Hand-over after the visit to the helicopter spares brand

They sell parts for a small flybarless RC helicopter through their own web shop and need a micro rotary servo in the 2 gram class. Two of them tilt the swashplate. They expect 200,000 a year. It is a cheap product, posted singly in a bag, and most returns today are torn leads and burnt motors.

**Fit**
- The frame opening is 16.4 x 8.4 mm, with two 1.5 mm screw holes 20 mm apart, centred on it. The shaft must stand 4 mm off the middle of the opening.
- The servos sit side by side, so apart from the moving arm nothing may be wider than 8.4 mm at any height.
- There is 11.5 mm of depth below the mounting face, not counting the lead, and 15 mm above it, arm included.
- The links snap onto a 2.5 mm ball. The shaft must also take the 40-tooth, 3.9 mm horns that they already stock.
- Mass is at most 2.5 g with arm and screw, not counting the lead's wire.

**Work**
- The link carries 70 g in normal flight and needs at least 8 mm of stroke.
- Unloaded on 3.7 V, it must turn 60° in 0.08 s or less.
- Pulses of 1 to 2 ms at 50 Hz, 2 V or more, call for 45° each way.
- One lithium cell supplies it, 3.3 to 4.2 V. The receiver can spare 0.25 A per servo.
- A jammed linkage must not burn it out.

**Lead**
- At least 80 mm long, for a three-way socket of 1.25 mm pitch. It must survive a 5 N pull.

**Surroundings**
- Dry flying, indoors and out. Stock goes from heated rooms to damp garages, and it must not bind in either.

The owner sets the arm once the helicopter has centred the servo.

The designer's answer:

X runs from the output axis toward the motor, and heights are from the base.

## What one swashplate link asks

1. **Arm length: 6.5 mm.** At ±45° an 8 mm stroke needs 8 / (2 x sin 45°) = 5.7 mm. A longer arm costs torque. At 6.5 mm the stroke is 9.2 mm, and 70 g asks 0.69 N x 6.5 mm = 4.5 mN·m.

2. **Motor: coreless, 4 x 8 mm, 0.46 g.** It runs at 35,000 rpm free, has 22.5 ohms, and bears 0.08 A for good. A 6 mm motor of the same length would weigh about 2.25 times as much, 1.0 g, and take the servo from 2.2 to about 2.8 g. That misses the limit.

3. **Reduction: 212.6 to 1.** At 0.08 A, less 0.03 A of idling, the motor gives 0.041 mN·m. I assume 90% efficiency per stage and 92% in the output journal, 60% in all. The load then needs at least 4.5 / (0.041 x 0.60), about 180 to 1. The speed allows at most 6 x 35,000 x 0.9 / 750 = 252 to 1. At 212.6 the output has 5.3 mN·m rated, 13.7 at stall, and turns 60° in 0.067 s at steady speed.

## Two hundred to one in an 8 mm width

4. **Four spur stages: 9:41, 10:42 and 12:40 at module 0.15, then 9:30 at module 0.2.** Three stages lose less in friction but still need about 160 to 1. That means 49-tooth wheels, 7.35 mm at the pitch circle, while 8.4 mm less two 0.6 mm walls leaves 7.2 mm. The largest wheel here is 6.6 mm over its tips. The last stage has the coarser tooth and a 2.6 mm face, because it carries 5 N at stall.

5. **Two shared axes.** The gears stack alternately on a 0.6 mm steel pin at X 3.92 and on the output axis. With an axle for each gear, in line, the motor would stand 15.5 mm from the output. The opening ends 12.2 mm from it.

6. **Motor upright, parallel to the output.** Lying down, it would need a crown wheel, and up to 0.1 mm of that wheel's end float would go straight into the tooth depth. There is only 0.06 mm under the tips. A spur pair doesn't mind end float.

7. **Potentiometer under the output, on its axis.** It reads the output itself, so gear play falls inside the control loop. Its 0.8 mm hardened shaft also carries the second gear and centres the output's lower end. The shaft floats 0.1 mm each way, and a push on the output passes through the second gear into a boss on the deck, not into the track.

8. **Stops at ±80°.** A lug on the output meets two ribs in the cover. The controller obeys no more than ±75°, so it never asks for them.

## Keeping fine teeth in mesh, damp or dry

9. **Three-part case, with every gear axis based on one deck.** The middle case carries the deck, with gears above and electronics below. A deep tub with a lid would need a loose gear plate, which puts one more fit between the output's lower and upper bearings.

10. **PA6 for the case and small gears.** Nylon fills thin walls, and its toughness suits thin ears and formed threads. It swells in damp air, so the small gears are nylon too and move with their centres. Brass would turn about 0.09 g of small gears into 0.65 g and break the mass limit.

11. **Acetal for the output gear and horn.** It takes up little water, so the spline keeps its size, and it slides well in a nylon bore. The journal has 0.05 mm of play. A cover that dries by 0.7% takes 3.98 x 0.007 = 0.028 mm of that.

12. **Backlash on purpose.** Teeth are thinned by 0.1 module and centres stand 0.02 mm wide. This gives 2 x 0.1 x 0.15 + 2 x 0.02 x tan 25° = 0.049 mm per fine mesh, and 0.059 mm in the last.

## Heat, board and lead

13. **Stall heat and current are limited in the controller.** Stall current is 3.7 / (22.5 + 0.7) = 0.16 A, which puts 0.57 W into a coil that bears 0.14 W. The controller keeps a tally of the coil's heat, and once that is spent it gives full drive only in bursts. From a full cell it gives the motor no more than 3.7 V. A sudden reversal at full speed would add 2.7 V of back-EMF and briefly take (3.7 + 2.7) / 23.2 = 0.28 A, more than the receiver can spare. So the controller must first short the motor through the bridge, which draws nothing from the receiver, until the potentiometer shows half speed. That step isn't in the design yet. With it the reversal takes (3.7 + 1.35) / 23.2 = 0.22 A.

14. **Board flat under the potentiometer, 0.4 mm thick.** It is seated on ribs of the middle case and clamped by crush ribs of the cap. A polyester sheet keeps it off the potentiometer's tags. Five thin inner wires have loops, so the board can be lifted for soldering.

15. **Lead wedged, not threaded.** A closed hole would have to be threaded before the lead is soldered, and the cap would hang on it through soldering and trial. Instead, the finished lead is laid in an open notch of the cap. A tongue of the middle case fills the notch and squeezes the 0.8 mm cores into a 0.55 mm gap.

16. **Horn packed loose.** The owner fits it to the centred shaft, in steps of 9°.

## Making 200,000 a year

- **Case parts:** injection moulded in PA6 with 0.6 mm main walls and 0.5° draft. The cover is parted under its ears, the other two at the cap's seam.
- **Three compound gears and output gear:** injection moulded in wire-eroded cavities, with three pin gates each so that they come out round. The gate stubs sit in wells.
- **Motor pinion:** injection moulded, with one edge gate on a flat of its hub.
- **Horn:** injection moulded in acetal, with two slides under the ball.
- **Board:** etched, placed, reflowed and programmed in a panel.
- **Sheet:** die cut.
- **Bought:** motor, potentiometer, idler pin, screws, lead and plug.
- **Tool accuracy:** running bores to ±0.005 mm on ground core pins, and centres to ±0.02 mm.

## Assembly and service

1. Press the pinion on the motor and the idler pin into the deck.
2. Push the potentiometer and motor in from below and glue them.
3. Drop on the first, second and third gears, greased.
4. Hold the potentiometer's shaft at centre by its rear slot and press on the output gear.
5. Lower the cover over shaft and pin.
6. Lay in the sheet, solder eight wires with the board lifted out, and try the servo.
7. Seat the board, lay in the lead and close the cap.
8. Drive two screws from above and one from below.

The three screws open it again, but motor and potentiometer are glued. It is replaced whole.

## Check against the brief

| Target | Verdict |
|---|---|
| 70 g at the link | To be tested: 4.5 of 5.3 mN·m rated by calculation, but the 60% efficiency is assumed |
| 8 mm stroke | Met: 9.2 mm |
| 60° in 0.08 s | To be tested: 0.067 s at steady speed, and the run-up from rest comes on top |
| 2.5 g | Met by estimate: 2.2 g |
| Opening and width | Met: 16.2 x 8.2 mm in 16.4 x 8.4 mm |
| Holes and shaft position | Met: 1.5 mm at 20 mm; shaft 4.0 mm off the middle |
| 11.5 mm below, 15 mm above | Met: 10.2 and 13.5 mm, to the top of the ball |
| Ball and spline | Met in size: 2.5 mm; 3.9 mm with 40 teeth. The fit of the stocked horns is to be tested |
| 0.25 A | Met at stall by calculation: 0.16 A in the motor, about 0.005 A for the electronics. Missed in sudden reversals from full speed: 0.28 A in the motor by calculation. The control program must slow it first, which would give 0.22 A and make reversals a little slower; then to be tested |
| Pulses and 3.3 to 4.2 V | To be tested |
| Lead of 80 mm, three-way plug | Met: about 90 mm, 1.25 mm pitch |
| 5 N on the lead | To be tested; estimated to hold 10 N |
| Jammed linkage | To be tested, with the control program |
| Dry and damp air | To be tested, after the tooth overlap below is put right |
| Cheap | Not costed: needs a target price from the brand, and quotes for moulds and bought parts |

Weak spots still open:

- In a dried-out case the last mesh may close by 0.061 mm. The teeth allow about 0.055 mm, and bearing play gives another 0.02 mm. That leaves 0.014 mm; if trial parts drag, the last stage needs thinner teeth.
- These fits need precision moulds. With ordinary moulding scatter, running fits and tooth overlap are lost. The moulder must first show that he can hold them at this volume.
- At the loosest extreme, tooth overlap can dip just below one pair, so the gears run rougher there. Longer teeth or a tighter centre tolerance must bring it above one.
- Free play is about 1.5° at nominal size, or 0.17 mm at the ball. The brand is to be asked whether its swashplate can bear that.
- The third gear's pinion has an estimated margin of only 1.25 at stall. Its strength in damp air, which softens nylon, must be worked out; a wider face or less drive at stall would help.
- There is no clutch, so a crash can strip teeth. Whether that may cost the owner a new servo is also a question for the brand.
- There are no seals against water; the brief is for dry flying.

design.py (build123d, millimetres) builds the pieces and their assembly, and ends with product, the parts list, where each made piece names the folder of its shop programs. Its other words: bodies: what moves as one, the first standing still; joins: how the copies of a body hold; joints: a tree, each at 0 in the pose drawn; stops: copies that meet at the end of a range; couples: gears, screws, belts and cables; cables: drawn only; order: each copy with the way it comes from, and how far; show: about six seconds of the product at work; beside: lies by the product; part_of: the larger machine; yearly: how many are made in a year; spec: the ratings, loads, sizes and flows of such a product; drives: what moves each axis; tools: tool points with their payload. Part 1 of 2:

FILE: design.py
"""Micro RC servo of the 2 gram class, with its lead, horn and horn screw.

The servo's own frame: Z along the output shaft from the base, X along the case toward the motor, Y through its thickness.
"""
import math

from build123d import *


# Case
LENGTH, WIDTH, CORNER_R = 16.2, 8.2, 0.5
NEAR_X = -4.1  # the end beside the output shaft
FAR_X, MIDDLE_X = NEAR_X + LENGTH, NEAR_X + LENGTH / 2
CAP_SEAM, COVER_SEAM = 4.2, 10.2
SHOULDER, TOWER_TOP, SHAFT_TIP = 14.4, 17.0, 20.0
EDGE_R, BASE_R, SEAM_R = 0.15, 0.25, 0.1
WALL, INSIDE_R = 0.6, 0.2
DRAFT, SPIGOT_DRAFT = 0.5, 5
FIT = 0.02  # play, on the diameter, of what places the gears; ground core pins hold such bores to 0.005, and the tools hold centres to 0.02
PLAY, LEAD_IN = 0.1, 0.1  # play of the other fits, and the chamfer at their mouths
PRESS = 0.02  # interference in plastic, of steel shafts and of the spline
LIP_W, LIP_H = 0.3, 0.4  # rebate between cap and middle case
RIB_W, RIB_TIP = 0.6, 0.15

# Cover
EAR_T, EAR_SPAN, EAR_STRAIGHT, EAR_R = 0.7, 23.2, 19.6, 0.6
EAR_HOLE_D, EAR_HOLE_PITCH = 1.5, 20.0
TOWER_R, BOSS_R, NECK_R, FOOT_R = 4.25, 2.25, 0.4, 0.2
RING_D, RING_H = 5.2, 0.2
PAD_W, PAD_H, PAD_FROM, PAD_TO = 2.0, 0.7, 3.3, 5.9
BEVEL_X, BEVEL_Z = 1.2, 0.9
DIMPLE_X, DIMPLE_D, DIMPLE_DEPTH = 8.7, 2.0, 0.35
TOWER_CEILING, SHOULDER_CEILING = TOWER_TOP - WALL, SHOULDER - WALL

# Case screws, thread-forming
SCREW_INSET, SCREW_HEAD_D, SCREW_HEAD_H = 0.95, 1.5, 0.55
NOTCH, NOTCH_DEPTH, NOTCH_R = 1.8, 0.7, 0.7
SEAT = 2.2  # reach of the pad under each notch
SCREW_D, SCREW_PITCH, SCREW_HOLE_D = 0.9, 0.3, 1.0
UPPER_SCREW_L, LOWER_SCREW_L = 15.0, 12.0
PILOT_D, COVER_PILOT_DEPTH, CAP_PILOT_DEPTH = 0.7, 3.1, 3.5
SCREW_Y = WIDTH / 2 - SCREW_INSET
UPPER_SCREWS = [(NEAR_X + SCREW_INSET, SCREW_Y), (NEAR_X + SCREW_INSET, -SCREW_Y)]
LOWER_SCREW = (FAR_X - SCREW_INSET, -SCREW_Y)
SCREWS = [*UPPER_SCREWS, LOWER_SCREW]

# Gear train: module, pinion's teeth and wheel's teeth of each stage from the motor on, 212.6 to 1 in all
STAGES = [(0.15, 9, 41), (0.15, 10, 42), (0.15, 12, 40), (0.2, 9, 30)]
FACES = [0.6, 0.6, 1.15, 2.6]  # widths of the wheels
PRESSURE_ANGLE, SHIFT = 25, 0.35  # pinions are shifted out and wheels in
ADDENDA = [(0.87, 1.23), (0.89, 1.24), (0.92, 1.18), (0.87, 1.22)]  # of pinion and wheel, in modules
THINNING = 0.1  # off every tooth at its pitch circle, for backlash, in modules
ROOT_PLAY, ROOT_ROUND = 0.25, 0.35  # room under the mate's tip, and height of the round root, in modules
CENTRE_PLAY = 0.02  # over the nominal centres
END_PLAY = 0.1  # of each stack, shared among its three faces
CENTRES = [module * (pinion + wheel) / 2 + CENTRE_PLAY for module, pinion, wheel in STAGES]
RATIOS = [wheel / pinion for _, pinion, wheel in STAGES]
REDUCTION = math.prod(RATIOS)
IDLER_X = CENTRES[3]
MOTOR_X = IDLER_X + CENTRES[0]
GEAR_1_Z, GEAR_2_Z, GEAR_3_Z, OUTPUT_Z = 10.35, 11.1, 11.85, 13.15  # undersides
PINION_Z, PINION_H = 9.75, 1.45
PINION_HUB_D, PINION_HUB_H = 2.2, 0.4
PINION_FLAT = 0.85  # on the hub; keeps the gate's stub off the deck
GEAR_3_HUB_D, GEAR_3_HUB_H, TOOTH_LEAD_IN = 1.3, 0.4, 0.3
PIN_D, PIN_L, PIN_Z, PIN_BOSS_D = 0.6, 8.0, 9.0, 1.6  # idler pin
PIN_BOSS_TOP = GEAR_1_Z - END_PLAY / 3
THRUST_BOSS_D, THRUST_BOSS_FLAT = 2.2, 0.2  # under gear 2; the first wheel passes its flat
THRUST_BOSS_TOP = GEAR_2_Z - END_PLAY / 3
GATE_WELL_D, GATE_WELL_DEPTH = 0.55, 0.3  # sink the gates' stubs under a gear's face
WHEEL_GATE_R, OUTPUT_GATE_R, GATES = 1.7, 2.3, 3

# Output shaft
SPLINE_D, SPLINE_ROOT_D, SPLINE_TEETH = 3.9, 3.65, 40
SPLINE_L, TIP_CHAMFER = 2.7, 0.3
JOURNAL_D, JOURNAL_PLAY, COLLAR_D = 3.93, 0.05, 4.6  # the acetal journal runs free in a nylon cover that has dried out
TRAVEL = 80  # degrees each way to the stops, of which a swashplate uses 45
LUG_R, LUG_ANGLE = 3.0, 36
STOP_R, STOP_ANGLE, STOP_DROP = 2.45, 22, 0.55
HUB_D, RECESS_D, RECESS_DEPTH = 2.0, 3.8, 1.6  # coring under the output wheel

# Middle case
DECK_UNDER = COVER_SEAM - WALL
SPIGOT_GAP = 4.0  # where the first wheel passes
POT_SEAT_H, SLEEVE_H, PINION_HOLE_D = 1.4, 3.6, 2.7

# Coreless motor
MOTOR_D, MOTOR_L, MOTOR_SHAFT_D = 4.0, 8.0, 0.6
MOTOR_CAN, MOTOR_END, MOTOR_TAG_Y = 0.25, 0.8, 1.0
MAGNET_D, MAGNET_L, COIL_T, AIR_GAP = 2.6, 5.2, 0.2, 0.1
MOTOR_FLOAT, KNURL_D, KNURL_ROOT_D, KNURL_TEETH = 0.05, 0.64, 0.56, 10
VOLTS, MOTOR_OHMS, MOTOR_RPM, MOTOR_IDLE_A, BRIDGE_OHMS = 3.7, 22.5, 35000, 0.03, 0.7
RATED_A = 0.08  # 0.14 W in the coil, which the motor bears for good
STAGE_EFFICIENCY, JOURNAL_EFFICIENCY = 0.9, 0.92  # greased
FREE_SPEED_SHARE = 0.9  # the drag of the train costs a tenth of the speed
STALL_A = VOLTS / (MOTOR_OHMS + BRIDGE_OHMS)
MOTOR_NM_PER_A = (VOLTS - MOTOR_IDLE_A * MOTOR_OHMS) / (MOTOR_RPM * math.pi / 30)
MOTOR_Z = DECK_UNDER - MOTOR_L

# Potentiometer
POT_D, POT_H, POT_FLAT_X, POT_WALL = 6.0, 1.8, 2.6, 0.5
POT_SHAFT_D, POT_SHAFT_TIP, POT_KEY_X = 0.8, 16.4, 0.2  # the tip stands above gear 3's teeth, so that the output gear finds the flat before it meshes
POT_FLOAT = 0.1  # each way, on the sprung wiper; more than the output's end play, so that no thrust reaches the track
POT_STUB_D, POT_SLOT = 1.2, 0.3  # the shaft's slotted rear end
POT_DEGREES = 200
TAG_W, TAG_T, TAG_H = 0.5, 0.3, 0.8
POT_TAGS = [(2.1, y) for y in (1.1, 0.0, -1.1)]  # the track's high end, the wiper, the track's low end
POT_Z = DECK_UNDER - POT_H

# Board, insulating sheet and inner wires
BOARD_FROM, BOARD_TO, BOARD_W = -3.4, 5.65, 6.8
BOARD_T, BOARD_TOP, BOARD_CRUSH = 0.4, 5.0, 0.03
BOARD_RIBS_X, BOARD_RIB_Y = (-1.3, 4.2), 3.0
SHEET_T, SHEET_R, SHEET_TOP = 0.1, 0.5, 6.3
SHEET_L = BOARD_RIBS_X[1] - BOARD_RIBS_X[0] - RIB_W - 2 * PLAY
KEY_WALL_X = POT_FLAT_X + (PLAY + RIB_W) / 2
REBATE_TOP = CAP_SEAM + LIP_H + PLAY
WIRE_D, WIRE_HOLE_D, WIRE_BEND_R = 0.3, 0.4, 0.9  # 36 AWG, 0.15 bare
LEAD_HOLE_D = 0.55  # for 30 AWG, 0.3 bare
LEAD_X, WIRES_X, POT_LOOP_X, MOTOR_LOOP_X = -2.45, 4.8, -0.5, 1.5
LEAD_PADS = [(LEAD_X, y) for y in (1.25, 0.0, -1.25)]  # ground, supply, pulse
POT_PADS = [(WIRES_X, y) for _, y in POT_TAGS]  # supply, wiper, ground
MOTOR_PADS = [(WIRES_X, y) for y in (-2.4, 2.4)]
CENTRE_US, US_PER_DEGREE, COMMANDED = 1500, 1000 / 90, 75  # the pulse, and the degrees each way that it can ask for

# Lead, and its 1.25 mm pitch three-way plug (PicoBlade 51021-0300 pattern)
CORE_D = 0.8
LEAD_PINCH = 0.25  # of the cores, between the middle case's tongue and the cap's bar
LEAD_NOTCH_W, DOVETAIL_W = 2.5, 3.3  # the notch in the cap's end wall, outside and inside
TONGUE_TIP, TONGUE_TAPER, BAR_TOP, BAR_LEAD_IN = 0.35, 20, 2.1, 0.3
BAR_X = NEAR_X + WALL + CORE_D - LEAD_PINCH
GRIP_X = (NEAR_X + WALL + BAR_X) / 2
PLUG_PITCH, PLUG_W, PLUG_T, PLUG_L = 1.25, 4.3, 2.3, 4.0
FLANGE_W, FLANGE_T, FLANGE_L = 5.5, 3.2, 0.55
WINDOW_AT, WINDOW_L, LANCE_W, LANCE_SLIT, LANCE_RISE = 1.1, 0.5, 0.7, 0.15, 0.2
KEY_W, KEY_H = 0.5, 0.2
CONTACT_W, CONTACT_T, CONTACT_L = 0.8, 1.5, 3.2
CONTACT_FROM, CONTACT_PIN = 0.4, 0.35
WAYS = [PLUG_PITCH * k for k in (1, 0, -1)]  # ground, supply, pulse

# Horn
HORN_HUB_D, HORN_H, HORN_EDGE_R = 5.4, 3.0, 0.25
HORN_RECESS_D, HORN_RECESS_DEPTH, HORN_HOLE_D = 2.9, 0.6, 1.75
ARM_W, ARM_T, ARM_HOLE_D, ARM_HOLE_X = 3.0, 1.1, 1.0, 4.5
GUSSET_FROM, GUSSET_TO = 2.1, 3.6
REACH, BALL_D, BALL_Z = 6.5, 2.5, 4.5
BALL_NECK_D, SOCKET_DEPTH = 1.5, 2.1

# Horn screw
HORN_SCREW_D, HORN_SCREW_CORE_D, HORN_SCREW_L, HORN_SCREW_PITCH = 1.7, 1.25, 3.2, 0.65
WASHER_D, WASHER_T, WASHER_EDGE_R = 3.8, 0.4, 0.08
HORN_SCREW_HEAD_D, HORN_SCREW_HEAD_H = 2.9, 1.2
HORN_PILOT_D, HORN_PILOT_DEPTH = 1.35, 3.0  # in the shaft, which the screw enters by 2.3

UP = (Align.CENTER, Align.CENTER, Align.MIN)
DOWN = (Align.CENTER, Align.CENTER, Align.MAX)


def level(z):
    return Plane.XY.offset(z)


def lean(height):
    """How far a drafted wall moves in over that height."""
    return height * math.tan(math.radians(DRAFT))


def polar(radius, degrees):
    return radius * math.cos(math.radians(degrees)), radius * math.sin(math.radians(degrees))


def drafted(sketch, start, end, angle=DRAFT):
    """The sketch extruded from one level to another, up or down, narrowing as it goes."""
    root = Plane((0, 0, start), z_dir=(0, 0, end - start))
    with BuildPart() as prism:
        extrude(Pos(0, 0, start) * sketch, amount=abs(end - start), dir=root.z_dir)
        draft(prism.faces().filter_by(lambda face: abs(face.normal_at().Z) < 0.5), root, angle)
    return prism.part


def case_outline(inset=0.0):
    with BuildSketch() as outline:
        with Locations((MIDDLE_X, 0)):
            RectangleRounded(LENGTH - 2 * inset, WIDTH - 2 * inset, max(CORNER_R - inset, INSIDE_R))
    return outline.sketch


def corners(screws, reach, radius):
    """Squares that take in the case's corner at each screw, as far as reach from its faces."""
    with BuildSketch() as squares:
        with Locations(*[(NEAR_X if x < MIDDLE_X else FAR_X, math.copysign(WIDTH / 2, y)) for x, y in screws]):
            RectangleRounded(2 * reach, 2 * reach, radius)
    return squares.sketch


def screw_seat(screw):
    """The pad that carries a screw's head, round its post."""
    return corners([screw], SEAT, SEAT - SCREW_INSET)


def room_outline(inset=0.0, wall=WALL):
    """The inside of the case, with a post left in each screw's corner."""
    with BuildSketch() as outline:
        add(case_outline(wall + inset))
        add(corners(SCREWS, 2 * SCREW_INSET + inset, SCREW_INSET + inset), mode=Mode.SUBTRACT)
    return outline.sketch


def tower_outline(inset=0.0):
    """The tower over the output gear, with the boss over gear 3's pinion."""
    with BuildSketch() as outline:
        Circle(TOWER_R - inset)
        Rectangle(WIDTH, 2 * WIDTH, align=(Align.MAX, Align.CENTER))
        SlotCenterPoint((IDLER_X / 2, 0), (IDLER_X, 0), 2 * (BOSS_R - inset))
        fillet(outline.vertices().filter_by_position(Axis.X, BOSS_R, IDLER_X, (False, False)), NECK_R + inset)
    return outline.sketch


def sector(inner, outer, start, end):
    with BuildSketch() as piece:
        with BuildLine():
            Polyline(polar(outer, start), polar(inner, start))
            CenterArc((0, 0), inner, start, end - start)
            Polyline(polar(inner, end), polar(outer, end))
            CenterArc((0, 0), outer, start, end - start)
        make_face()
    return piece.sketch


def bevel_section(inset=0.0):
    """What the bevel takes off the cover's far end, in the XZ plane."""
    slope = BEVEL_Z / BEVEL_X
    top = SHOULDER - inset * math.hypot(1, slope)
    with BuildSketch(Plane.XZ) as section:
        Polygon((FAR_X - BEVEL_X - 2, top + 2 * slope), (FAR_X + 0.1, top - BEVEL_Z - 0.1 * slope), (FAR_X + 0.1, top + 2 * slope), align=None)
    return section.sketch


def teeth(module, count, shift, addendum, mate_addendum, first):
    """An involute gear's outline with thinned teeth and round roots; its first tooth points at that angle."""
    pressure = math.radians(PRESSURE_ANGLE)
    pitch_r = module * count / 2
    base_r, tip_r = pitch_r * math.cos(pressure), pitch_r + module * (shift + addendum)
    root_r = pitch_r + module * (shift - mate_addendum - ROOT_PLAY)
    foot_r = root_r + module * ROOT_ROUND

    def half_tooth(radius):
        angle = math.acos(min(base_r / radius, 1))
        return math.degrees((math.pi / 2 + 2 * shift * math.tan(pressure) - THINNING) / count + math.tan(pressure) - pressure - math.tan(angle) + angle)

    step = 360 / count
    radii = [foot_r + (tip_r - foot_r) * k / 5 for k in range(6)]
    rising, falling = ([polar(r, side * half_tooth(r)) for r in radii] for side in (-1, 1))
    with BuildLine() as tooth:
        Spline(*rising)
        ThreePointArc(rising[-1], (tip_r, 0), falling[-1])
        Spline(*falling[::-1])
        ThreePointArc(falling[0], polar(root_r, step / 2), polar(foot_r, step - half_tooth(foot_r)))
    with BuildSketch() as gear:
        make_face([edge.rotate(Axis.Z, first + k * step) for k in range(count) for edge in tooth.edges()])
    return gear.sketch


def wheel_teeth(stage, toward):
    """The wheel of a stage, with a tooth toward its pinion."""
    module, _, count = STAGES[stage]
    return teeth(module, count, -SHIFT, *ADDENDA[stage][::-1], toward)


def pinion_teeth(stage, toward):
    """The pinion of a stage, with a gap toward its wheel."""
    module, count, _ = STAGES[stage]
    return teeth(module, count, SHIFT, *ADDENDA[stage], toward + 180 / count)


def serrated(crest_d, root_d, count):
    step = 360 / count
    profile = [(root_d, -0.42), (crest_d, -0.1), (crest_d, 0.1), (root_d, 0.42)]
    with BuildSketch() as outline:
        Polygon(*[polar(d / 2, (k + part) * step) for k in range(count) for d, part in profile], align=None)
    return outline.sketch


def spline_outline(play=0.0):
    """The 40-tooth, 3.9 mm servo spline."""
    return serrated(SPLINE_D + play, SPLINE_ROOT_D + play, SPLINE_TEETH)


def flatted(diameter, flat):
    with BuildSketch() as outline:
        Circle(diameter / 2)
        with Locations((flat, 0)):
            Rectangle(diameter, diameter, align=(Align.MIN, Align.CENTER), mode=Mode.SUBTRACT)
    return outline.sketch


def bore(diameter, depth, lead_in=LEAD_IN, angle=0.0):
    """The room of a hole that runs up from z = 0, with a chamfer at its mouth; with draft, it has that diameter at its end."""
    mouth = diameter / 2 + (depth - lead_in) * math.tan(math.radians(angle))
    with BuildPart() as hole:
        with BuildSketch(Plane.XZ):
            Polygon((0, 0), (mouth + lead_in, 0), (mouth, lead_in), (diameter / 2, depth), (0, depth), align=None)
        revolve(axis=Axis.Z)
    return hole.part


def rib(depth, root, end, tip=0.0):
    """A rib along z, RIB_W by depth at its free end, where it may be pointed over the length of its tip."""
    shoulder = end - math.copysign(tip, end - root)
    grow = 2 * lean(abs(shoulder - root))
    with BuildSketch() as foot:
        Rectangle(RIB_W + grow, depth + grow)
    with BuildSketch() as head:
        Rectangle(RIB_W, depth)
    with BuildPart() as whole:
        add(drafted(foot.sketch, root, shoulder))
        if tip:
            add(drafted(head.sketch, shoulder, end, 45))
    return whole.part


def both_sides(places, y):
    return [(x, side * y) for x in places for side in (1, -1)]


def tongue_section():
    """The dovetailed piece of the end wall that the middle case carries on into the cap's notch."""
    with BuildSketch() as section:
        Polygon((NEAR_X, -LEAD_NOTCH_W / 2), (NEAR_X + WALL, -DOVETAIL_W / 2), (NEAR_X + WALL, DOVETAIL_W / 2), (NEAR_X, LEAD_NOTCH_W / 2), align=None)
    return section.sketch


def notch_section():
    """The cap's notch: the tongue with its play, and the lead's way between that and the bar."""
    half = [(NEAR_X - WALL, LEAD_NOTCH_W / 2 + FIT), (NEAR_X, LEAD_NOTCH_W / 2 + FIT), (NEAR_X + WALL + FIT, DOVETAIL_W / 2 + 2 * FIT), (BAR_X, LEAD_NOTCH_W / 2 + FIT)]
    with BuildSketch() as section:
        Polygon(*[(x, -y) for x, y in half], *half[::-1], align=None)
    return section.sketch


def gate_wells(radius):
    with BuildPart() as wells:
        with PolarLocations(radius, GATES, 180):
            Cylinder(GATE_WELL_D / 2, GATE_WELL_DEPTH, align=UP)
    return wells.part


def dish():
    """The dimple's hollow, under z = 0."""
    with BuildPart() as hollow:
        with BuildSketch(Plane.XZ):
            with BuildLine():
                Polyline((DIMPLE_D / 2, 0), (0, 0), (0, -DIMPLE_DEPTH))
                TangentArc((0, -DIMPLE_DEPTH), (DIMPLE_D / 2, 0), tangent=(1, 0))
            make_face()
        revolve(axis=Axis.Z)
    return hollow.part


def downward(x, y, z):
    return Location((x, y, z), (180, 0, 0))


def cover_outside():
    """The top cover as a solid: all that its cavity forms."""
    with BuildPart() as cover:
        # The tower, blended into the shoulder; both are then trimmed to the case, bevelled and rounded
        add(drafted(tower_outline(), SHOULDER, TOWER_TOP))
        with Locations((0, 0, SHOULDER)):
            Box(2 * LENGTH, 4 * WIDTH, SHOULDER - COVER_SEAM, align=DOWN)
        foot = cover.faces().filter_by_position(Axis.Z, SHOULDER - FIT, SHOULDER + FIT)[0].inner_wires()[0]
        fillet([edge for edge in foot.edges() if edge.center().X > 0], FOOT_R)
        add(drafted(case_outline(), COVER_SEAM, TOWER_TOP + WALL), mode=Mode.INTERSECT)
        extrude(bevel_section(), amount=WIDTH, both=True, mode=Mode.SUBTRACT)
        fillet(cover.faces().sort_by(Axis.Z)[-1].edges(), EDGE_R)
        crown = [face for face in cover.faces().filter_by(GeomType.PLANE) if face.normal_at().Z > 0.5 and face.center().X > IDLER_X]
        fillet([edge for face in crown for edge in face.edges() if abs(edge.center().Y) > WIDTH / 2 - CORNER_R and edge.center().X > BOSS_R], SEAM_R)
        # Mounting ears
        with BuildSketch(mode=Mode.PRIVATE) as ears:
            with BuildLine(Location((MIDDLE_X, 0))):
                for way in (1, -1):
                    Line((-way * EAR_STRAIGHT / 2, way * WIDTH / 2), (way * EAR_STRAIGHT / 2, way * WIDTH / 2))
                    ThreePointArc((way * EAR_STRAIGHT / 2, WIDTH / 2), (way * EAR_SPAN / 2, 0), (way * EAR_STRAIGHT / 2, -WIDTH / 2))
            make_face()
            fillet(ears.vertices(), EAR_R)
        with BuildPart():
            flange = add(drafted(ears.sketch, COVER_SEAM, COVER_SEAM + EAR_T))
            fillet(flange.faces().sort_by(Axis.Z)[-1].edges(), SEAM_R)
        with Locations(*[downward(MIDDLE_X + way * EAR_HOLE_PITCH / 2, 0, COVER_SEAM + EAR_T) for way in (1, -1)]):
            add(bore(EAR_HOLE_D, EAR_T), mode=Mode.SUBTRACT)
        # The pad over the idler pin's socket, clear of the horn's hub, and the ring round the shaft
        with BuildSketch(mode=Mode.PRIVATE) as pad:
            SlotCenterPoint((PAD_FROM, 0), (PAD_TO - PAD_W / 2, 0), PAD_W)
        add(drafted(pad.sketch, TOWER_TOP, TOWER_TOP + PAD_H))
        fillet(cover.faces().sort_by(Axis.Z)[-1].edges(), EDGE_R)
        with Locations((0, 0, TOWER_TOP)):
            Cylinder(PAD_FROM, PAD_H, align=UP, mode=Mode.SUBTRACT)
            Cylinder(RING_D / 2, RING_H, align=UP)
        # Notches for the screw heads, and the dimple
        with BuildSketch(level(TOWER_TOP)):
            add(corners(UPPER_SCREWS, NOTCH, NOTCH_R))
        extrude(amount=-NOTCH_DEPTH, mode=Mode.SUBTRACT)
        with Locations((DIMPLE_X, 0, SHOULDER)):
            add(dish(), mode=Mode.SUBTRACT)
    return cover.part


def cover_room():
    """The gear chamber."""
    with BuildPart() as room:
        add(drafted(room_outline(), COVER_SEAM, SHOULDER_CEILING))
        extrude(bevel_section(WALL), amount=WIDTH, both=True, mode=Mode.SUBTRACT)
        add(drafted(tower_outline(WALL) & room_outline(lean(SHOULDER_CEILING - COVER_SEAM)), SHOULDER_CEILING, TOWER_CEILING))
        with Locations((DIMPLE_X, 0, SHOULDER_CEILING)):
            add(dish(), mode=Mode.SUBTRACT)
        for screw in UPPER_SCREWS:
            add(drafted(screw_seat(screw), TOWER_CEILING, TOWER_CEILING - STOP_DROP), mode=Mode.SUBTRACT)
        # Two ribs that stop the output gear's lug
        stop = 180 - LUG_ANGLE / 2 - TRAVEL
        with BuildSketch(level(TOWER_CEILING)):
            add(sector(STOP_R, TOWER_R, stop - STOP_ANGLE, stop))
            add(sector(STOP_R, TOWER_R, -stop, STOP_ANGLE - stop))
        extrude(amount=-STOP_DROP, mode=Mode.SUBTRACT)
    return room.part


def make_top_cover():
    outside, room = cover_outside(), cover_room()
    journal = bore(JOURNAL_D + JOURNAL_PLAY, WALL + RING_H)
    socket = bore(PIN_D + FIT / 2, PIN_Z + PIN_L + PLAY - TOWER_CEILING)
    with BuildPart() as cover:
        add(outside)
        add(room, mode=Mode.SUBTRACT)
        with Locations((0, 0, TOWER_CEILING)):
            add(journal, mode=Mode.SUBTRACT)
        with Locations((IDLER_X, 0, TOWER_CEILING)):
            add(socket, mode=Mode.SUBTRACT)
        with Locations(*[(*at, COVER_SEAM) for at in UPPER_SCREWS]):
            Cylinder(SCREW_HOLE_D / 2, TOWER_TOP - COVER_SEAM, align=UP, mode=Mode.SUBTRACT)
        with Locations((*LOWER_SCREW, COVER_SEAM)):
            add(bore(PILOT_D, COVER_PILOT_DEPTH, angle=DRAFT), mode=Mode.SUBTRACT)
    return cover.part


def middle_outside():
    """The middle case as a solid: all that its cavity forms."""
    with BuildPart() as case:
        add(drafted(case_outline(), CAP_SEAM, COVER_SEAM))
        fillet(case.faces().sort_by(Axis.Z)[-1].edges(), SEAM_R)
        # Spigot that locates the cover
        with BuildSketch(mode=Mode.PRIVATE) as spigot:
            add(room_outline(FIT))
            add(room_outline(FIT + RIB_W), mode=Mode.SUBTRACT)
            with Locations((IDLER_X, 0)):
                Rectangle(SPIGOT_GAP, WIDTH, mode=Mode.SUBTRACT)
        for half in spigot.faces():
            add(drafted(half, COVER_SEAM, COVER_SEAM + LIP_H, SPIGOT_DRAFT))
        with Locations((IDLER_X, 0, COVER_SEAM)):
            Cylinder(PIN_BOSS_D / 2, PIN_BOSS_TOP - COVER_SEAM, align=UP)
        with Locations(downward(IDLER_X, 0, PIN_BOSS_TOP)):
            add(bore(PIN_D - PRESS, PIN_BOSS_TOP - PIN_Z), mode=Mode.SUBTRACT)
        # Boss that takes a push on the output shaft, through the hub of gear 2
        with BuildSketch(level(COVER_SEAM)):
            add(flatted(THRUST_BOSS_D, THRUST_BOSS_FLAT))
        extrude(amount=THRUST_BOSS_TOP - COVER_SEAM)
    return case.part


def middle_room():
    """The room under the deck, between the seats of motor and potentiometer."""
    with BuildPart() as room:
        add(drafted(room_outline(), CAP_SEAM, DECK_UNDER))
        fillet(room.faces().sort_by(Axis.Z)[-1].edges(), EDGE_R)
        # Rebate for the cap's lip, with a chamfer at its mouth and one that leads the board in; it spares the tongue
        with BuildPart(mode=Mode.PRIVATE) as rebate:
            add(drafted(room_outline(wall=WALL - LIP_W), CAP_SEAM, REBATE_TOP))
            add(drafted(room_outline(wall=WALL - LIP_W - LEAD_IN), CAP_SEAM, CAP_SEAM + 1.5 * LEAD_IN, 45))
            add(drafted(room_outline(wall=WALL - LEAD_IN), REBATE_TOP, REBATE_TOP + 1.5 * LEAD_IN, 45))
            with BuildSketch(level(CAP_SEAM)):
                add(tongue_section())
            extrude(amount=BOARD_TOP - CAP_SEAM, mode=Mode.SUBTRACT)
        add(rebate.part)
        # A rib behind the potentiometer, the wall that keys its flat, and the boss under the idler pin
        with BuildSketch(level(DECK_UNDER)):
            Rectangle(WIDTH, RIB_W, align=(Align.MAX, Align.CENTER))
            Circle((POT_D + PLAY) / 2, mode=Mode.SUBTRACT)
            with Locations((KEY_WALL_X, 0)):
                Rectangle(RIB_W, WIDTH)
        extrude(amount=-POT_SEAT_H, mode=Mode.SUBTRACT)
        with BuildSketch(level(DECK_UNDER)):
            with Locations((IDLER_X, 0)):
                Circle(PIN_BOSS_D / 2)
                Rectangle(CENTRES[0] - MOTOR_D / 2 - FIT, RIB_W, align=(Align.MIN, Align.CENTER))
                Rectangle(IDLER_X - POT_FLAT_X - WALL, PIN_BOSS_D, align=(Align.MAX, Align.CENTER))
        extrude(amount=PIN_Z - WALL - DECK_UNDER, mode=Mode.SUBTRACT)
        # Sleeve of the motor, tied to both sides
        with BuildSketch(mode=Mode.PRIVATE) as sleeve:
            with Locations((MOTOR_X, 0)):
                Circle(MOTOR_D / 2 + WALL + lean(SLEEVE_H))
                Rectangle(RIB_W + 2 * lean(SLEEVE_H), WIDTH)
        add(drafted(sleeve.sketch, DECK_UNDER, DECK_UNDER - SLEEVE_H), mode=Mode.SUBTRACT)
        with Locations((MOTOR_X, 0, DECK_UNDER - SLEEVE_H)):
            add(bore(MOTOR_D + FIT, SLEEVE_H, 2 * LEAD_IN, DRAFT))
        # Ribs that carry the insulating sheet, of which the first pair flanks the potentiometer
        with Locations(*both_sides((0, KEY_WALL_X), WIDTH / 2)):
            add(rib(WIDTH - POT_D - 2 * PLAY, DECK_UNDER, SHEET_TOP), mode=Mode.SUBTRACT)
        # Ribs that the board is seated on, and two that stop its end
        with Locations(*both_sides(BOARD_RIBS_X, WIDTH / 2)):
            add(rib(WIDTH - 2 * BOARD_RIB_Y, DECK_UNDER, BOARD_TOP), mode=Mode.SUBTRACT)
        with Locations(*both_sides([BOARD_TO + PLAY + RIB_W / 2], WIDTH / 2)):
            add(rib(WIDTH - 2 * BOARD_RIB_Y, DECK_UNDER, REBATE_TOP, RIB_TIP), mode=Mode.SUBTRACT)
    return room.part


def make_middle_case():
    outside, room = middle_outside(), middle_room()
    with BuildPart() as case:
        add(outside)
        add(room, mode=Mode.SUBTRACT)
        # Tongue that shuts the cap's notch and wedges the lead
        add(drafted(tongue_section(), CAP_SEAM, BASE_R + TONGUE_TIP))
        add(drafted(Pos(0, 0, -BASE_R - TONGUE_TIP) * case.faces().sort_by(Axis.Z)[0], BASE_R + TONGUE_TIP, BASE_R, TONGUE_TAPER))
        # Lower bearing of the output axis, in which the potentiometer's shaft runs
        with Locations((0, 0, DECK_UNDER)):
            add(bore(POT_SHAFT_D + FIT, THRUST_BOSS_TOP - DECK_UNDER), mode=Mode.SUBTRACT)
        with Locations((MOTOR_X, 0, DECK_UNDER)):
            add(bore(PINION_HOLE_D, WALL), mode=Mode.SUBTRACT)
        with Locations(*[(*at, CAP_SEAM) for at in SCREWS]):
            Cylinder(SCREW_HOLE_D / 2, COVER_SEAM - CAP_SEAM, align=UP, mode=Mode.SUBTRACT)
    return case.part


def cap_outside():
    """The bottom cap as a solid, up to its seam: all that its cavity forms."""
    with BuildPart() as cap:
        add(drafted(case_outline(), CAP_SEAM, 0))
        fillet(cap.faces().sort_by(Axis.Z)[0].edges(), BASE_R)
        with BuildSketch():
            add(corners([LOWER_SCREW], NOTCH, NOTCH_R))
        extrude(amount=NOTCH_DEPTH, mode=Mode.SUBTRACT)
    return cap.part


def cap_room():
    with BuildPart() as room:
        add(drafted(room_outline(), CAP_SEAM, WALL))
        fillet(room.faces().sort_by(Axis.Z)[0].edges(), EDGE_R)
    return room.part


def make_bottom_cap():
    outside, room = cap_outside(), cap_room()
    with BuildPart() as cap:
        add(outside)
        add(room, mode=Mode.SUBTRACT)
        add(drafted(screw_seat(LOWER_SCREW), WALL, NOTCH_DEPTH + WALL) & outside)
        # Lip that enters the middle case
        with BuildSketch(mode=Mode.PRIVATE) as lip:
            add(room_outline(PLAY / 2, WALL - LIP_W))
        with BuildSketch(mode=Mode.PRIVATE) as mouth:
            add(case_outline(WALL))
        add(drafted(lip.sketch, CAP_SEAM, CAP_SEAM + LIP_H, SPIGOT_DRAFT) - extrude(Pos(0, 0, CAP_SEAM) * mouth.sketch, LIP_H, mode=Mode.PRIVATE))
        # Ribs whose tips crush on the board and clamp it to its seat, and a rest behind the motor
        with Locations(*both_sides(BOARD_RIBS_X, BOARD_RIB_Y + LIP_W)):
            add(rib(2 * LIP_W, WALL, BOARD_TOP - BOARD_T + BOARD_CRUSH, RIB_TIP))
        with Locations(Location((MOTOR_X, 0), 90)):
            add(rib(MOTOR_D / 2, WALL, MOTOR_Z - PLAY / 2))
        # Bar between the screw posts, and the open notch in which the lead is laid against it
        with BuildSketch(Plane.XZ):
            Polygon((BAR_X - PLAY, WALL), (BAR_X + RIB_W, WALL), (BAR_X + RIB_W - lean(BAR_TOP), BAR_TOP), (BAR_X + BAR_LEAD_IN, BAR_TOP), (BAR_X - PLAY, BAR_TOP - BAR_LEAD_IN - PLAY), align=None)
        extrude(amount=SCREW_Y, both=True)
        add(drafted(notch_section(), CAP_SEAM, 0), mode=Mode.SUBTRACT)
        with BuildSketch(level(CAP_SEAM)):
            add(notch_section())
        extrude(amount=LIP_H, mode=Mode.SUBTRACT)
        with Locations(*[downward(*at, CAP_SEAM) for at in UPPER_SCREWS]):
            add(bore(PILOT_D, CAP_PILOT_DEPTH, angle=DRAFT), mode=Mode.SUBTRACT)
        with Locations(LOWER_SCREW):
            Cylinder(SCREW_HOLE_D / 2, CAP_SEAM, align=UP, mode=Mode.SUBTRACT)
    return cap.part


def make_motor_pinion():
    with BuildPart() as pinion:
        extrude(pinion_teeth(0, 180), amount=PINION_H)
        extrude(Rot(0, 0, 180) * flatted(PINION_HUB_D, PINION_FLAT), amount=PINION_HUB_H)
        add(bore(MOTOR_SHAFT_D - PRESS, PINION_H, LEAD_IN / 2), mode=Mode.SUBTRACT)
    return pinion.part


def compound_gear(stage, toward_driver, toward_driven, height, shaft_d, hub_h=0.0):
    """The wheel of one stage with the pinion of the next on top. Under a hub, the pinion's teeth have a lead-in."""
    wheel, pinion = wheel_teeth(stage, toward_driver), pinion_teeth(stage + 1, toward_driven)
    top = height - hub_h
    with BuildPart() as gear:
        extrude(pinion, amount=top)
        if hub_h:
            with BuildSketch(Plane.XZ):
                Polygon((GEAR_3_HUB_D / 2 + LEAD_IN / 2, top), (GEAR_3_HUB_D + LEAD_IN, top - TOOTH_LEAD_IN), (GEAR_3_HUB_D + LEAD_IN, top), align=None)
            revolve(axis=Axis.Z, mode=Mode.SUBTRACT)
            Cylinder(GEAR_3_HUB_D / 2, height, align=UP)
        extrude(wheel, amount=FACES[stage])
        add(bore(shaft_d + FIT, height, LEAD_IN / 2), mode=Mode.SUBTRACT)
        add(gate_wells(WHEEL_GATE_R), mode=Mode.SUBTRACT)
    return gear.part


def make_gear_1():
    return compound_gear(0, 0, 180, GEAR_3_Z - END_PLAY / 3 - GEAR_1_Z, PIN_D)


def make_gear_2():
    return compound_gear(1, 0, 0, OUTPUT_Z - END_PLAY / 3 - GEAR_2_Z, POT_SHAFT_D)


def make_gear_3():
    return compound_gear(2, 180, 180, TOWER_CEILING - END_PLAY / 3 - GEAR_3_Z, PIN_D, GEAR_3_HUB_H)


def output_outside():
    """The output gear without the hollows of its underside."""
    height, collar_h = SHAFT_TIP - OUTPUT_Z, TOWER_CEILING - END_PLAY / 3 - OUTPUT_Z
    with BuildPart() as gear:
        # Spline, with a chamfer on the ends of its teeth
        with BuildSketch(level(height)):
            add(spline_outline())
        extrude(amount=-SPLINE_L)
        with BuildSketch(Plane.XZ):
            Polygon((SPLINE_D / 2 - TIP_CHAMFER, height), (SPLINE_D / 2 + TIP_CHAMFER, height - 2 * TIP_CHAMFER), (SPLINE_D / 2 + TIP_CHAMFER, height), align=None)
        revolve(axis=Axis.Z, mode=Mode.SUBTRACT)
        # Journal, thrust collar, wheel and stop lug
        Cylinder(JOURNAL_D / 2, height - SPLINE_L, align=UP)
        Cylinder(COLLAR_D / 2, collar_h, align=UP)
        extrude(wheel_teeth(3, 0), amount=FACES[3])
        extrude(sector(RECESS_D / 2, LUG_R, 180 - LUG_ANGLE / 2, 180 + LUG_ANGLE / 2), amount=collar_h, dir=(0, 0, 1))
        with Locations(downward(0, 0, height)):
            add(bore(HORN_PILOT_D, HORN_PILOT_DEPTH, TIP_CHAMFER / 2), mode=Mode.SUBTRACT)
    return gear.part


def make_output_gear():
    outside = output_outside()
    with BuildPart() as gear:
        add(outside)
        with BuildSketch():
            Circle(RECESS_D / 2)
            Circle(HUB_D / 2, mode=Mode.SUBTRACT)
        extrude(amount=RECESS_DEPTH, mode=Mode.SUBTRACT)
        fillet(gear.edges().filter_by_position(Axis.Z, RECESS_DEPTH - FIT, RECESS_DEPTH + FIT).filter_by(GeomType.CIRCLE), INSIDE_R)
        # Socket for the potentiometer's shaft: flatted from its funnel on, and deeper than the shaft, as the hub's face takes the thrust
        extrude(flatted(POT_SHAFT_D - PRESS, POT_KEY_X - PRESS / 2), amount=POT_SHAFT_TIP + POT_FLOAT + LEAD_IN / 2 - OUTPUT_Z, mode=Mode.SUBTRACT)
        add(drafted(flatted(POT_SHAFT_D + 2 * LEAD_IN, POT_KEY_X + LEAD_IN), 0, 3 * LEAD_IN, 30), mode=Mode.SUBTRACT)
        add(gate_wells(OUTPUT_GATE_R), mode=Mode.SUBTRACT)
    return gear.part


def make_horn():
    with BuildPart() as horn:
        Cylinder(HORN_HUB_D / 2, HORN_H, align=UP)
        with BuildSketch(level(HORN_H)):
            SlotCenterPoint((REACH / 2, 0), (REACH + (BALL_D - ARM_W) / 2, 0), ARM_W)
        extrude(amount=-ARM_T)
        fillet(horn.faces().sort_by(Axis.Z)[-1].edges(), HORN_EDGE_R)
        with BuildSketch(Plane.XZ):
            Polygon((GUSSET_FROM, 0), (GUSSET_TO, HORN_H - ARM_T), (GUSSET_FROM, HORN_H - ARM_T), align=None)
        extrude(amount=ARM_W / 2, both=True)
        # Ball for the swashplate link, and a hole for a wire link
        with Locations((REACH, 0, HORN_H)):
            Cylinder(BALL_NECK_D / 2, BALL_Z - HORN_H, align=UP)
        with Locations((REACH, 0, BALL_Z)):
            Sphere(BALL_D / 2)
        with Locations((ARM_HOLE_X, 0)):
            Cylinder(ARM_HOLE_D / 2, HORN_H, align=UP, mode=Mode.SUBTRACT)
        # Splined socket, a snug push on the shaft
        extrude(spline_outline(-PRESS), amount=SOCKET_DEPTH, mode=Mode.SUBTRACT)
        Cone(SPLINE_D / 2 + LEAD_IN, SPLINE_D / 2 - 2 * LEAD_IN, 3 * LEAD_IN, align=UP, mode=Mode.SUBTRACT)
        # The screw's hole and its dished mouth; the washer bears on the flat round that, over the shaft's end
        Cylinder(HORN_HOLE_D / 2, HORN_H, align=UP, mode=Mode.SUBTRACT)
        with Locations((0, 0, HORN_H)):
            Cone(HORN_HOLE_D / 2, HORN_RECESS_D / 2, HORN_RECESS_DEPTH, align=DOWN, mode=Mode.SUBTRACT)
    return horn.part


def board_outline():
    """Symmetric about X, with a corner cut away for each of the two near screw posts."""
    with BuildSketch() as outline:
        with Locations((BOARD_FROM, 0)):
            Rectangle(BOARD_TO - BOARD_FROM, BOARD_W, align=(Align.MIN, Align.CENTER))
        add(corners(UPPER_SCREWS, 2 * SCREW_INSET + PLAY, SCREW_INSET + PLAY), mode=Mode.SUBTRACT)
        fillet(outline.vertices().group_by(Axis.X)[-1], INSIDE_R)
    return outline.sketch


def make_control_board():
    """Its parts face the cap's floor, so its y is the servo's -y."""
    with BuildPart() as board:
        extrude(board_outline(), amount=BOARD_T)
        for places, diameter in ((LEAD_PADS, LEAD_HOLE_D), (POT_PADS + MOTOR_PADS, WIRE_HOLE_D)):
            with Locations(*[(x, -y) for x, y in places]):
                Cylinder(diameter / 2, BOARD_T, align=UP, mode=Mode.SUBTRACT)
    return board.part


def make_insulating_sheet():
    with BuildPart() as sheet:
        with BuildSketch():
            RectangleRounded(SHEET_L, BOARD_W, SHEET_R)
        extrude(amount=SHEET_T)
    return sheet.part


def make_idler_pin():
    with BuildPart() as pin:
        Cylinder(PIN_D / 2, PIN_L, align=UP)
        chamfer(pin.edges().filter_by(GeomType.CIRCLE), PIN_D / 10)
    return pin.part


def make_motor_stator():
    """Can, end cap with its two tags, and the magnet that hangs inside the coil."""
    with BuildPart() as stator:
        Cylinder(MOTOR_D / 2, MOTOR_L, align=UP)
        chamfer(stator.edges().filter_by(GeomType.CIRCLE), LEAD_IN)
        with Locations((0, 0, MOTOR_END)):
            Cylinder(MOTOR_D / 2 - MOTOR_CAN, MOTOR_L - MOTOR_END - MOTOR_CAN, align=UP, mode=Mode.SUBTRACT)
        with Locations((0, 0, MOTOR_L)):
            Cylinder(MAGNET_D / 2, MAGNET_L + MOTOR_CAN, align=DOWN)
            Cylinder((MOTOR_SHAFT_D + FIT) / 2, MOTOR_L - MOTOR_END / 2, align=DOWN, mode=Mode.SUBTRACT)
        with Locations((0, MOTOR_TAG_Y), (0, -MOTOR_TAG_Y)):
            Cylinder(WIRE_D, LEAD_IN, align=DOWN)
    return stator.part


def make_motor_rotor():
    """Shaft with a straight knurl for the pinion, commutator disc and cup coil."""
    disc_z, coil_r = MOTOR_L - MOTOR_CAN - MAGNET_L - MOTOR_FLOAT, MAGNET_D / 2 + AIR_GAP
    knurl_z, shaft_z = PINION_Z - MOTOR_Z, MOTOR_END / 2 + MOTOR_FLOAT
    knurl = serrated(KNURL_D, KNURL_ROOT_D, KNURL_TEETH)
    with BuildPart() as rotor:
        with Locations((0, 0, disc_z - MOTOR_END)):
            Cylinder(coil_r + COIL_T, MAGNET_L + MOTOR_END / 2, align=UP)
        with Locations((0, 0, disc_z)):
            Cylinder(coil_r, MAGNET_L, align=UP, mode=Mode.SUBTRACT)
        with Locations((0, 0, shaft_z)):
            Cylinder(MOTOR_SHAFT_D / 2, knurl_z + PINION_H - shaft_z, align=UP)
        chamfer(rotor.edges().sort_by(Axis.Z)[-1], LEAD_IN)
        with BuildSketch(level(knurl_z)):
            Circle(KNURL_D)
            add(knurl, mode=Mode.SUBTRACT)
        extrude(amount=PINION_H / 2, mode=Mode.SUBTRACT)
        with BuildSketch(level(knurl_z)):
            add(knurl)
        extrude(amount=PINION_H / 2)
    return rotor.part


def make_potentiometer_body():
    with BuildPart() as body:
        extrude(flatted(POT_D, POT_FLAT_X), amount=POT_H)
        chamfer(body.faces().sort_by(Axis.Z)[-1].edges(), 2 * LEAD_IN)
        Cylinder(POT_STUB_D / 2 + FIT, POT_WALL, align=UP, mode=Mode.SUBTRACT)
        with Locations((0, 0, POT_WALL)):
            Cylinder(POT_FLAT_X - POT_WALL, POT_H - 2 * POT_WALL, align=UP, mode=Mode.SUBTRACT)
            Cylinder(POT_SHAFT_D / 2 + FIT, POT_H, align=UP, mode=Mode.SUBTRACT)
        with Locations(*POT_TAGS):
            Box(TAG_T, TAG_W, TAG_H, align=DOWN)
    return body.part


def make_potentiometer_shaft():
    """Slotted rear end, wiper disc, and a shaft that is round in the deck and in gear 2, and flatted in the output gear."""
    with BuildPart() as shaft:
        with Locations((0, 0, POT_FLOAT)):
            Cylinder(POT_STUB_D / 2, POT_WALL, align=UP)
            Cylinder(POT_SHAFT_D / 2, POT_SHAFT_TIP - POT_Z - POT_FLOAT, align=UP)
            Box(POT_SLOT, POT_D, POT_SLOT, align=UP, mode=Mode.SUBTRACT)
        with Locations((0, 0, POT_WALL + POT_FLOAT)):
            Cylinder(POT_FLAT_X - POT_WALL - LEAD_IN, POT_H - 2 * (POT_WALL + POT_FLOAT), align=UP)
        chamfer(shaft.edges().sort_by(Axis.Z)[-1], LEAD_IN)
        with Locations((POT_KEY_X, 0, OUTPUT_Z - 1.5 * POT_FLOAT - POT_Z)):
            Box(POT_SHAFT_D, POT_SHAFT_D, POT_SHAFT_TIP, align=(Align.MIN, Align.CENTER, Align.MIN), mode=Mode.SUBTRACT)
    return shaft.part


def cross_recess(span, depth):
    """The room of a cross recess that runs down from z = 0."""
    with BuildPart() as recess:
        Cone(span / 6, span / 2, depth, align=DOWN)
        with BuildSketch():
            Rectangle(span, span / 4)
            Rectangle(span / 4, span)
        extrude(amount=-depth, mode=Mode.INTERSECT)
    return recess.part


def case_screw(length):
    recess = cross_recess(0.7 * SCREW_HEAD_D, 0.8 * SCREW_HEAD_H)
    with BuildPart() as screw:
        Cylinder(SCREW_HEAD_D / 2, SCREW_HEAD_H, align=UP)
        fillet(screw.edges().sort_by(Axis.Z)[-1], SCREW_HEAD_H / 2)
        Cylinder(SCREW_D / 2, length, align=DOWN)
        chamfer(screw.edges().sort_by(Axis.Z)[0], SCREW_PITCH / 2)
        with Locations((0, 0, SCREW_HEAD_H)):
            add(recess, mode=Mode.SUBTRACT)
    return screw.part


def make_upper_case_screw():
    return case_screw(UPPER_SCREW_L)


def make_lower_case_screw():
    return case_screw(LOWER_SCREW_L)


def make_horn_screw():
    recess = cross_recess(0.6 * HORN_SCREW_HEAD_D, 0.8 * HORN_SCREW_HEAD_H)
    root, crest, pitch = HORN_SCREW_CORE_D / 2, HORN_SCREW_D / 2 + FIT, HORN_SCREW_PITCH
    with BuildPart() as groove:
        with BuildSketch(Plane.XZ):
            Polygon((root, -pitch / 5), (crest, -0.45 * pitch), (crest, 0.45 * pitch), (root, pitch / 5), align=None)
        with BuildLine():
            Helix(pitch, pitch, root)
        sweep(is_frenet=True)
    with BuildPart() as screw:
        Cylinder(HORN_SCREW_D / 2, HORN_SCREW_L, align=DOWN, rotation=(0, 0, 90))
        chamfer(screw.edges().sort_by(Axis.Z)[0], HORN_SCREW_D / 4)
        for turn in range(math.ceil(HORN_SCREW_L / pitch)):
            add(Pos(0, 0, -(turn + 1.6) * pitch) * groove.part, mode=Mode.SUBTRACT)
        Cylinder(HORN_SCREW_HEAD_D / 2, HORN_SCREW_HEAD_H, align=UP)
        fillet(screw.edges().sort_by(Axis.Z)[-1], WASHER_T)
        Cylinder(WASHER_D / 2, WASHER_T, align=UP)
        fillet(screw.edges().filter_by(GeomType.CIRCLE).group_by(SortBy.RADIUS)[-1], WASHER_EDGE_R)
        with Locations((0, 0, HORN_SCREW_HEAD_H)):
            add(recess, mode=Mode.SUBTRACT)
    return screw.part

def make_plug_housing():
    """Its mouth is at z = 0 and its lances are on +y."""
    with BuildPart() as plug:
        Box(PLUG_W, PLUG_T, PLUG_L, align=UP)
        chamfer(plug.faces().sort_by(Axis.Z)[0].edges(), LEAD_IN)
        with Locations((0, 0, PLUG_L)):
            Box(FLANGE_W, FLANGE_T, FLANGE_L, align=DOWN)
        with Locations((0, -PLUG_T / 2 + KEY_W, PLUG_L)):
            Box(PLUG_W + 2 * KEY_H, KEY_W, PLUG_L - CONTACT_FROM, align=DOWN)
        with Locations(*[(x, 0, 0) for x in WAYS]):
            Box(CONTACT_PIN, 2 * CONTACT_PIN, PLUG_L, align=UP, mode=Mode.SUBTRACT)
            with Locations((0, 0, CONTACT_FROM)):
                Box(CONTACT_W + 2 * FIT, CONTACT_T + 2 * FIT, PLUG_L, align=UP, mode=Mode.SUBTRACT)
        # A window across the contacts, and a lance over each
        with BuildSketch(Plane.XZ.offset(-PLUG_T / 2)):
            with Locations(*[(x, WINDOW_AT) for x in WAYS]):
                Rectangle(LANCE_W + 2 * LANCE_SLIT, PLUG_L - FLANGE_L - WINDOW_AT - WINDOW_L, align=(Align.CENTER, Align.MIN))
            with Locations((0, WINDOW_AT)):
                Rectangle(FLANGE_W, WINDOW_L, align=(Align.CENTER, Align.MIN))
            with Locations(*[(x, WINDOW_AT + WINDOW_L) for x in WAYS]):
                Rectangle(LANCE_W, PLUG_L, align=(Align.CENTER, Align.MIN), mode=Mode.SUBTRACT)
        extrude(amount=(PLUG_T - CONTACT_T) / 2, mode=Mode.SUBTRACT)
        # Each lance rises to its tip
        with BuildSketch(*[Plane.YZ.offset(x) for x in WAYS]):
            Polygon((PLUG_T / 2, WINDOW_AT + WINDOW_L), (PLUG_T / 2 + LANCE_RISE, WINDOW_AT + WINDOW_L), (PLUG_T / 2, PLUG_L - FLANGE_L - WINDOW_L), align=None)
        extrude(amount=LANCE_W / 2, both=True)
    return plug.part


def make_plug_contact():
    """A crimp socket, with a barb that stands in the housing's window."""
    with BuildPart() as contact:
        Box(CONTACT_W, CONTACT_T, CONTACT_L, align=UP)
        Box(CONTACT_PIN, 2 * CONTACT_PIN, CONTACT_L / 2, align=UP, mode=Mode.SUBTRACT)
        with Locations((0, 0, WINDOW_AT + WINDOW_L / 2 - CONTACT_FROM)):
            Box(LANCE_W, PLUG_T / 2 - FIT, WINDOW_L - 2 * FIT, align=(Align.CENTER, Align.MIN, Align.CENTER))
    return contact.part


SERVO = Location((0, 0, WIDTH / 2), (90, 0, 0))
HORN = Location((26.6, -6.7, 0), (0, 0, -127))
HORN_SCREW = downward(26.0, -14.3, HORN_SCREW_HEAD_H)
PLUG = Pos(16.7, -0.4, 2.2) * Rot(0, 0, 51) * Rot(0, -14, 0) * Rot(8, 0, 0) * Rot(0, 90, 180)
# Course of the lead's middle core, and how far the flat lead leans from upright there
LEAD_COURSE = [((-5.1, 3.3, 4.4), 35), ((-5.9, 6.0, 5.0), 52), ((-5.3, 9.3, 5.5), 65), ((-3.4, 17.8, 7.3), 65), ((-1.9, 26.5, 9.0), 60), ((-0.1, 33.1, 10.8), 25),
               ((1.3, 37.6, 12.4), 5), ((3.6, 40.1, 13.2), -8), ((6.4, 39.4, 12.9), -22), ((8.6, 36.6, 12.0), -35), ((12.4, 30.9, 10.0), -42), ((18.3, 22.8, 7.6), -45),
               ((22.0, 16.8, 5.8), -45), ((23.3, 12.0, 4.2), -25), ((22.4, 7.7, 3.3), -5), ((20.7, 4.6, 3.1), 0)]


def world(x, y, z, place=SERVO):
    return [round(v, 3) for v in (place * Pos(x, y, z)).position]


def heading(x, y, z, place=SERVO):
    return [round(v, 4) for v in ((place * Pos(x, y, z)).position - place.position).normalized()]


def station(point, way, place=SERVO):
    return ["case", world(*point, place), heading(*way, place)]


def lead_core(k, finish):
    """One core of the lead, from its hole in the board through the grip to its contact."""
    across = (1 - k) * CORE_D
    course = [Vector(world(GRIP_X, 0, 0)), *[Vector(point) for point, _ in LEAD_COURSE], Vector(world(0, 0, PLUG_L, PLUG))]
    through = [station((*LEAD_PADS[k], BOARD_TOP - BOARD_T), (0, 0, -1)), station((GRIP_X, across, BAR_TOP - BAR_LEAD_IN), (0, 0, -1)), station((GRIP_X, across, WALL), (0, 0, -1))]
    for before, here, after, (_, twist) in zip(course, course[1:], course[2:], LEAD_COURSE):
        way = ((here - before).normalized() * (after - here).length + (after - here).normalized() * (here - before).length).normalized()
        left = Vector(0, 0, 1).cross(way).normalized()
        flat = way.cross(left) * math.cos(math.radians(twist)) + left * math.sin(math.radians(twist))
        through.append(["case", world(*(here + flat * across), Location()), heading(*way, Location())])
    through.append(station((WAYS[k], 0, CONTACT_FROM + CONTACT_L), (0, 0, -1), PLUG))
    return {"d": CORE_D, "finish": finish, "through": through}


def pot_wire(k, finish):
    """From a tag of the potentiometer, in a loop round the sheet's end that lets the board be lifted, to the board."""
    (tag_x, tag_y), (pad_x, pad_y) = POT_TAGS[k], POT_PADS[k]
    top = POT_Z - WIRE_D / 2
    return {"d": WIRE_D, "finish": finish, "through": [
        station((tag_x - TAG_T / 2, tag_y, top), (-1, 0, 0)),
        station((POT_LOOP_X, tag_y, top), (-1, 0, 0)),
        station((POT_LOOP_X - WIRE_BEND_R, tag_y, top - WIRE_BEND_R), (0, 0, -1)),
        station((POT_LOOP_X, tag_y, top - 2 * WIRE_BEND_R), (1, 0, 0)),
        station((pad_x - WIRE_BEND_R, pad_y, top - 2 * WIRE_BEND_R), (1, 0, 0)),
        station((pad_x, pad_y, BOARD_TOP), (0, 0, -1))]}


def motor_wire(k, finish):
    """A flying lead of the motor, in a loop over the cap's floor that lets the board be lifted and turned, up to the board."""
    tag_y, (pad_x, pad_y) = (2 * k - 1) * MOTOR_TAG_Y, MOTOR_PADS[k]
    low = WALL + WIRE_D / 2
    return {"d": WIRE_D, "finish": finish, "through": [
        station((MOTOR_X, tag_y, MOTOR_Z - LEAD_IN), (pad_x - MOTOR_X, pad_y - tag_y, -2.5)),
        station((pad_x, pad_y, low), (-1, 0, 0)),
        station((MOTOR_LOOP_X, pad_y, low), (-1, 0, 0)),
        station((MOTOR_LOOP_X - WIRE_BEND_R, pad_y, low + WIRE_BEND_R), (0, 0, 1)),
        station((MOTOR_LOOP_X, pad_y, low + 2 * WIRE_BEND_R), (1, 0, 0)),
        station((pad_x - WIRE_BEND_R, pad_y, low + 2 * WIRE_BEND_R), (1, 0, 0)),
        station((pad_x, pad_y, low + 3 * WIRE_BEND_R), (0, 0, 1)),
        station((pad_x, pad_y, BOARD_TOP - BOARD_T), (0, 0, 1))]}


if __name__ == "__main__":
    upper_screw, contact = make_upper_case_screw(), make_plug_contact()
    assembly = Compound(children=[
        SERVO * make_middle_case(),  # Middle case-1
        SERVO * make_top_cover(),  # Top cover-1
        SERVO * make_bottom_cap(),  # Bottom cap-1
        *[SERVO * Pos(*at, TOWER_TOP - NOTCH_DEPTH) * upper_screw for at in UPPER_SCREWS],  # Upper case screw
        SERVO * downward(*LOWER_SCREW, NOTCH_DEPTH) * make_lower_case_screw(),  # Lower case screw-1
        SERVO * Pos(IDLER_X, 0, PIN_Z) * make_idler_pin(),  # Idler pin-1
        SERVO * Pos(MOTOR_X, 0, MOTOR_Z) * make_motor_stator(),  # Motor stator-1
        SERVO * Pos(MOTOR_X, 0, MOTOR_Z) * make_motor_rotor(),  # Motor rotor-1
        SERVO * Pos(MOTOR_X, 0, PINION_Z) * make_motor_pinion(),  # Motor pinion-1
        SERVO * Pos(IDLER_X, 0, GEAR_1_Z) * make_gear_1(),  # First gear-1
        SERVO * Pos(0, 0, GEAR_2_Z) * make_gear_2(),  # Second gear-1
        SERVO * Pos(IDLER_X, 0, GEAR_3_Z) * make_gear_3(),  # Third gear-1
        SERVO * Pos(0, 0, OUTPUT_Z) * make_output_gear(),  # Output gear-1
        SERVO * Pos(0, 0, POT_Z) * make_potentiometer_body(),  # Potentiometer body-1
        SERVO * Pos(0, 0, POT_Z) * make_potentiometer_shaft(),  # Potentiometer shaft-1
        SERVO * downward(0, 0, BOARD_TOP) * make_control_board(),  # Control board-1
        SERVO * Pos(sum(BOARD_RIBS_X) / 2, 0, SHEET_TOP - SHEET_T) * make_insulating_sheet(),  # Insulating sheet-1
        PLUG * make_plug_housing(),  # Plug housing-1
        *[PLUG * Pos(x, 0, CONTACT_FROM) * contact for x in WAYS],  # Plug contact
        HORN * make_horn(),  # Horn-1
        HORN_SCREW * make_horn_screw(),  # Horn screw-1
    ])

# Case and small gears are moulded from one nylon, so they swell alike and their meshes keep; their sizes are those after conditioning in room air.
NYLON = "PA6"
ACETAL = "acetal (POM)"
MOTOR = "coreless DC motor 4 x 8 mm, knurled shaft, flying leads, 3.7 V 0.16 A, 35000 rpm"
POTENTIOMETER = f"servo potentiometer 5 kohm, {POT_DEGREES} degrees, 6 mm, wiper on the middle tag, flatted hardened shaft with {2 * POT_FLOAT:g} end float"
LEAD_PLUG = "three-way crimp plug, 1.25 mm pitch, 1 A"
ABOVE, BELOW = heading(0, 0, 1), heading(0, 0, -1)
OUTPUT_NM_PER_A = MOTOR_NM_PER_A * REDUCTION * STAGE_EFFICIENCY ** len(STAGES) * JOURNAL_EFFICIENCY
RATED_NM, STALL_NM = (OUTPUT_NM_PER_A * (amps - MOTOR_IDLE_A) for amps in (RATED_A, STALL_A))


def bought_screw(length, grams):
    return {"bought": f"pan-head thread-forming screw {SCREW_D:g} x {length:g}", "material": "steel", "finish": "nickel", "grams": grams,
            "threads": [{"male": True, "d": SCREW_D, "pitch": -SCREW_PITCH, "from": [0, 0, 0], "to": [0, 0, -length]}]}


def hinge(name, body, x, z):
    return {"name": name, "type": "hinge", "on": "case", "moves": body, "at": world(x, 0, z), "axis": ABOVE}


product = {
    "name": "Micro RC servo, 2 gram class, with horn",
    "yearly": 200000,
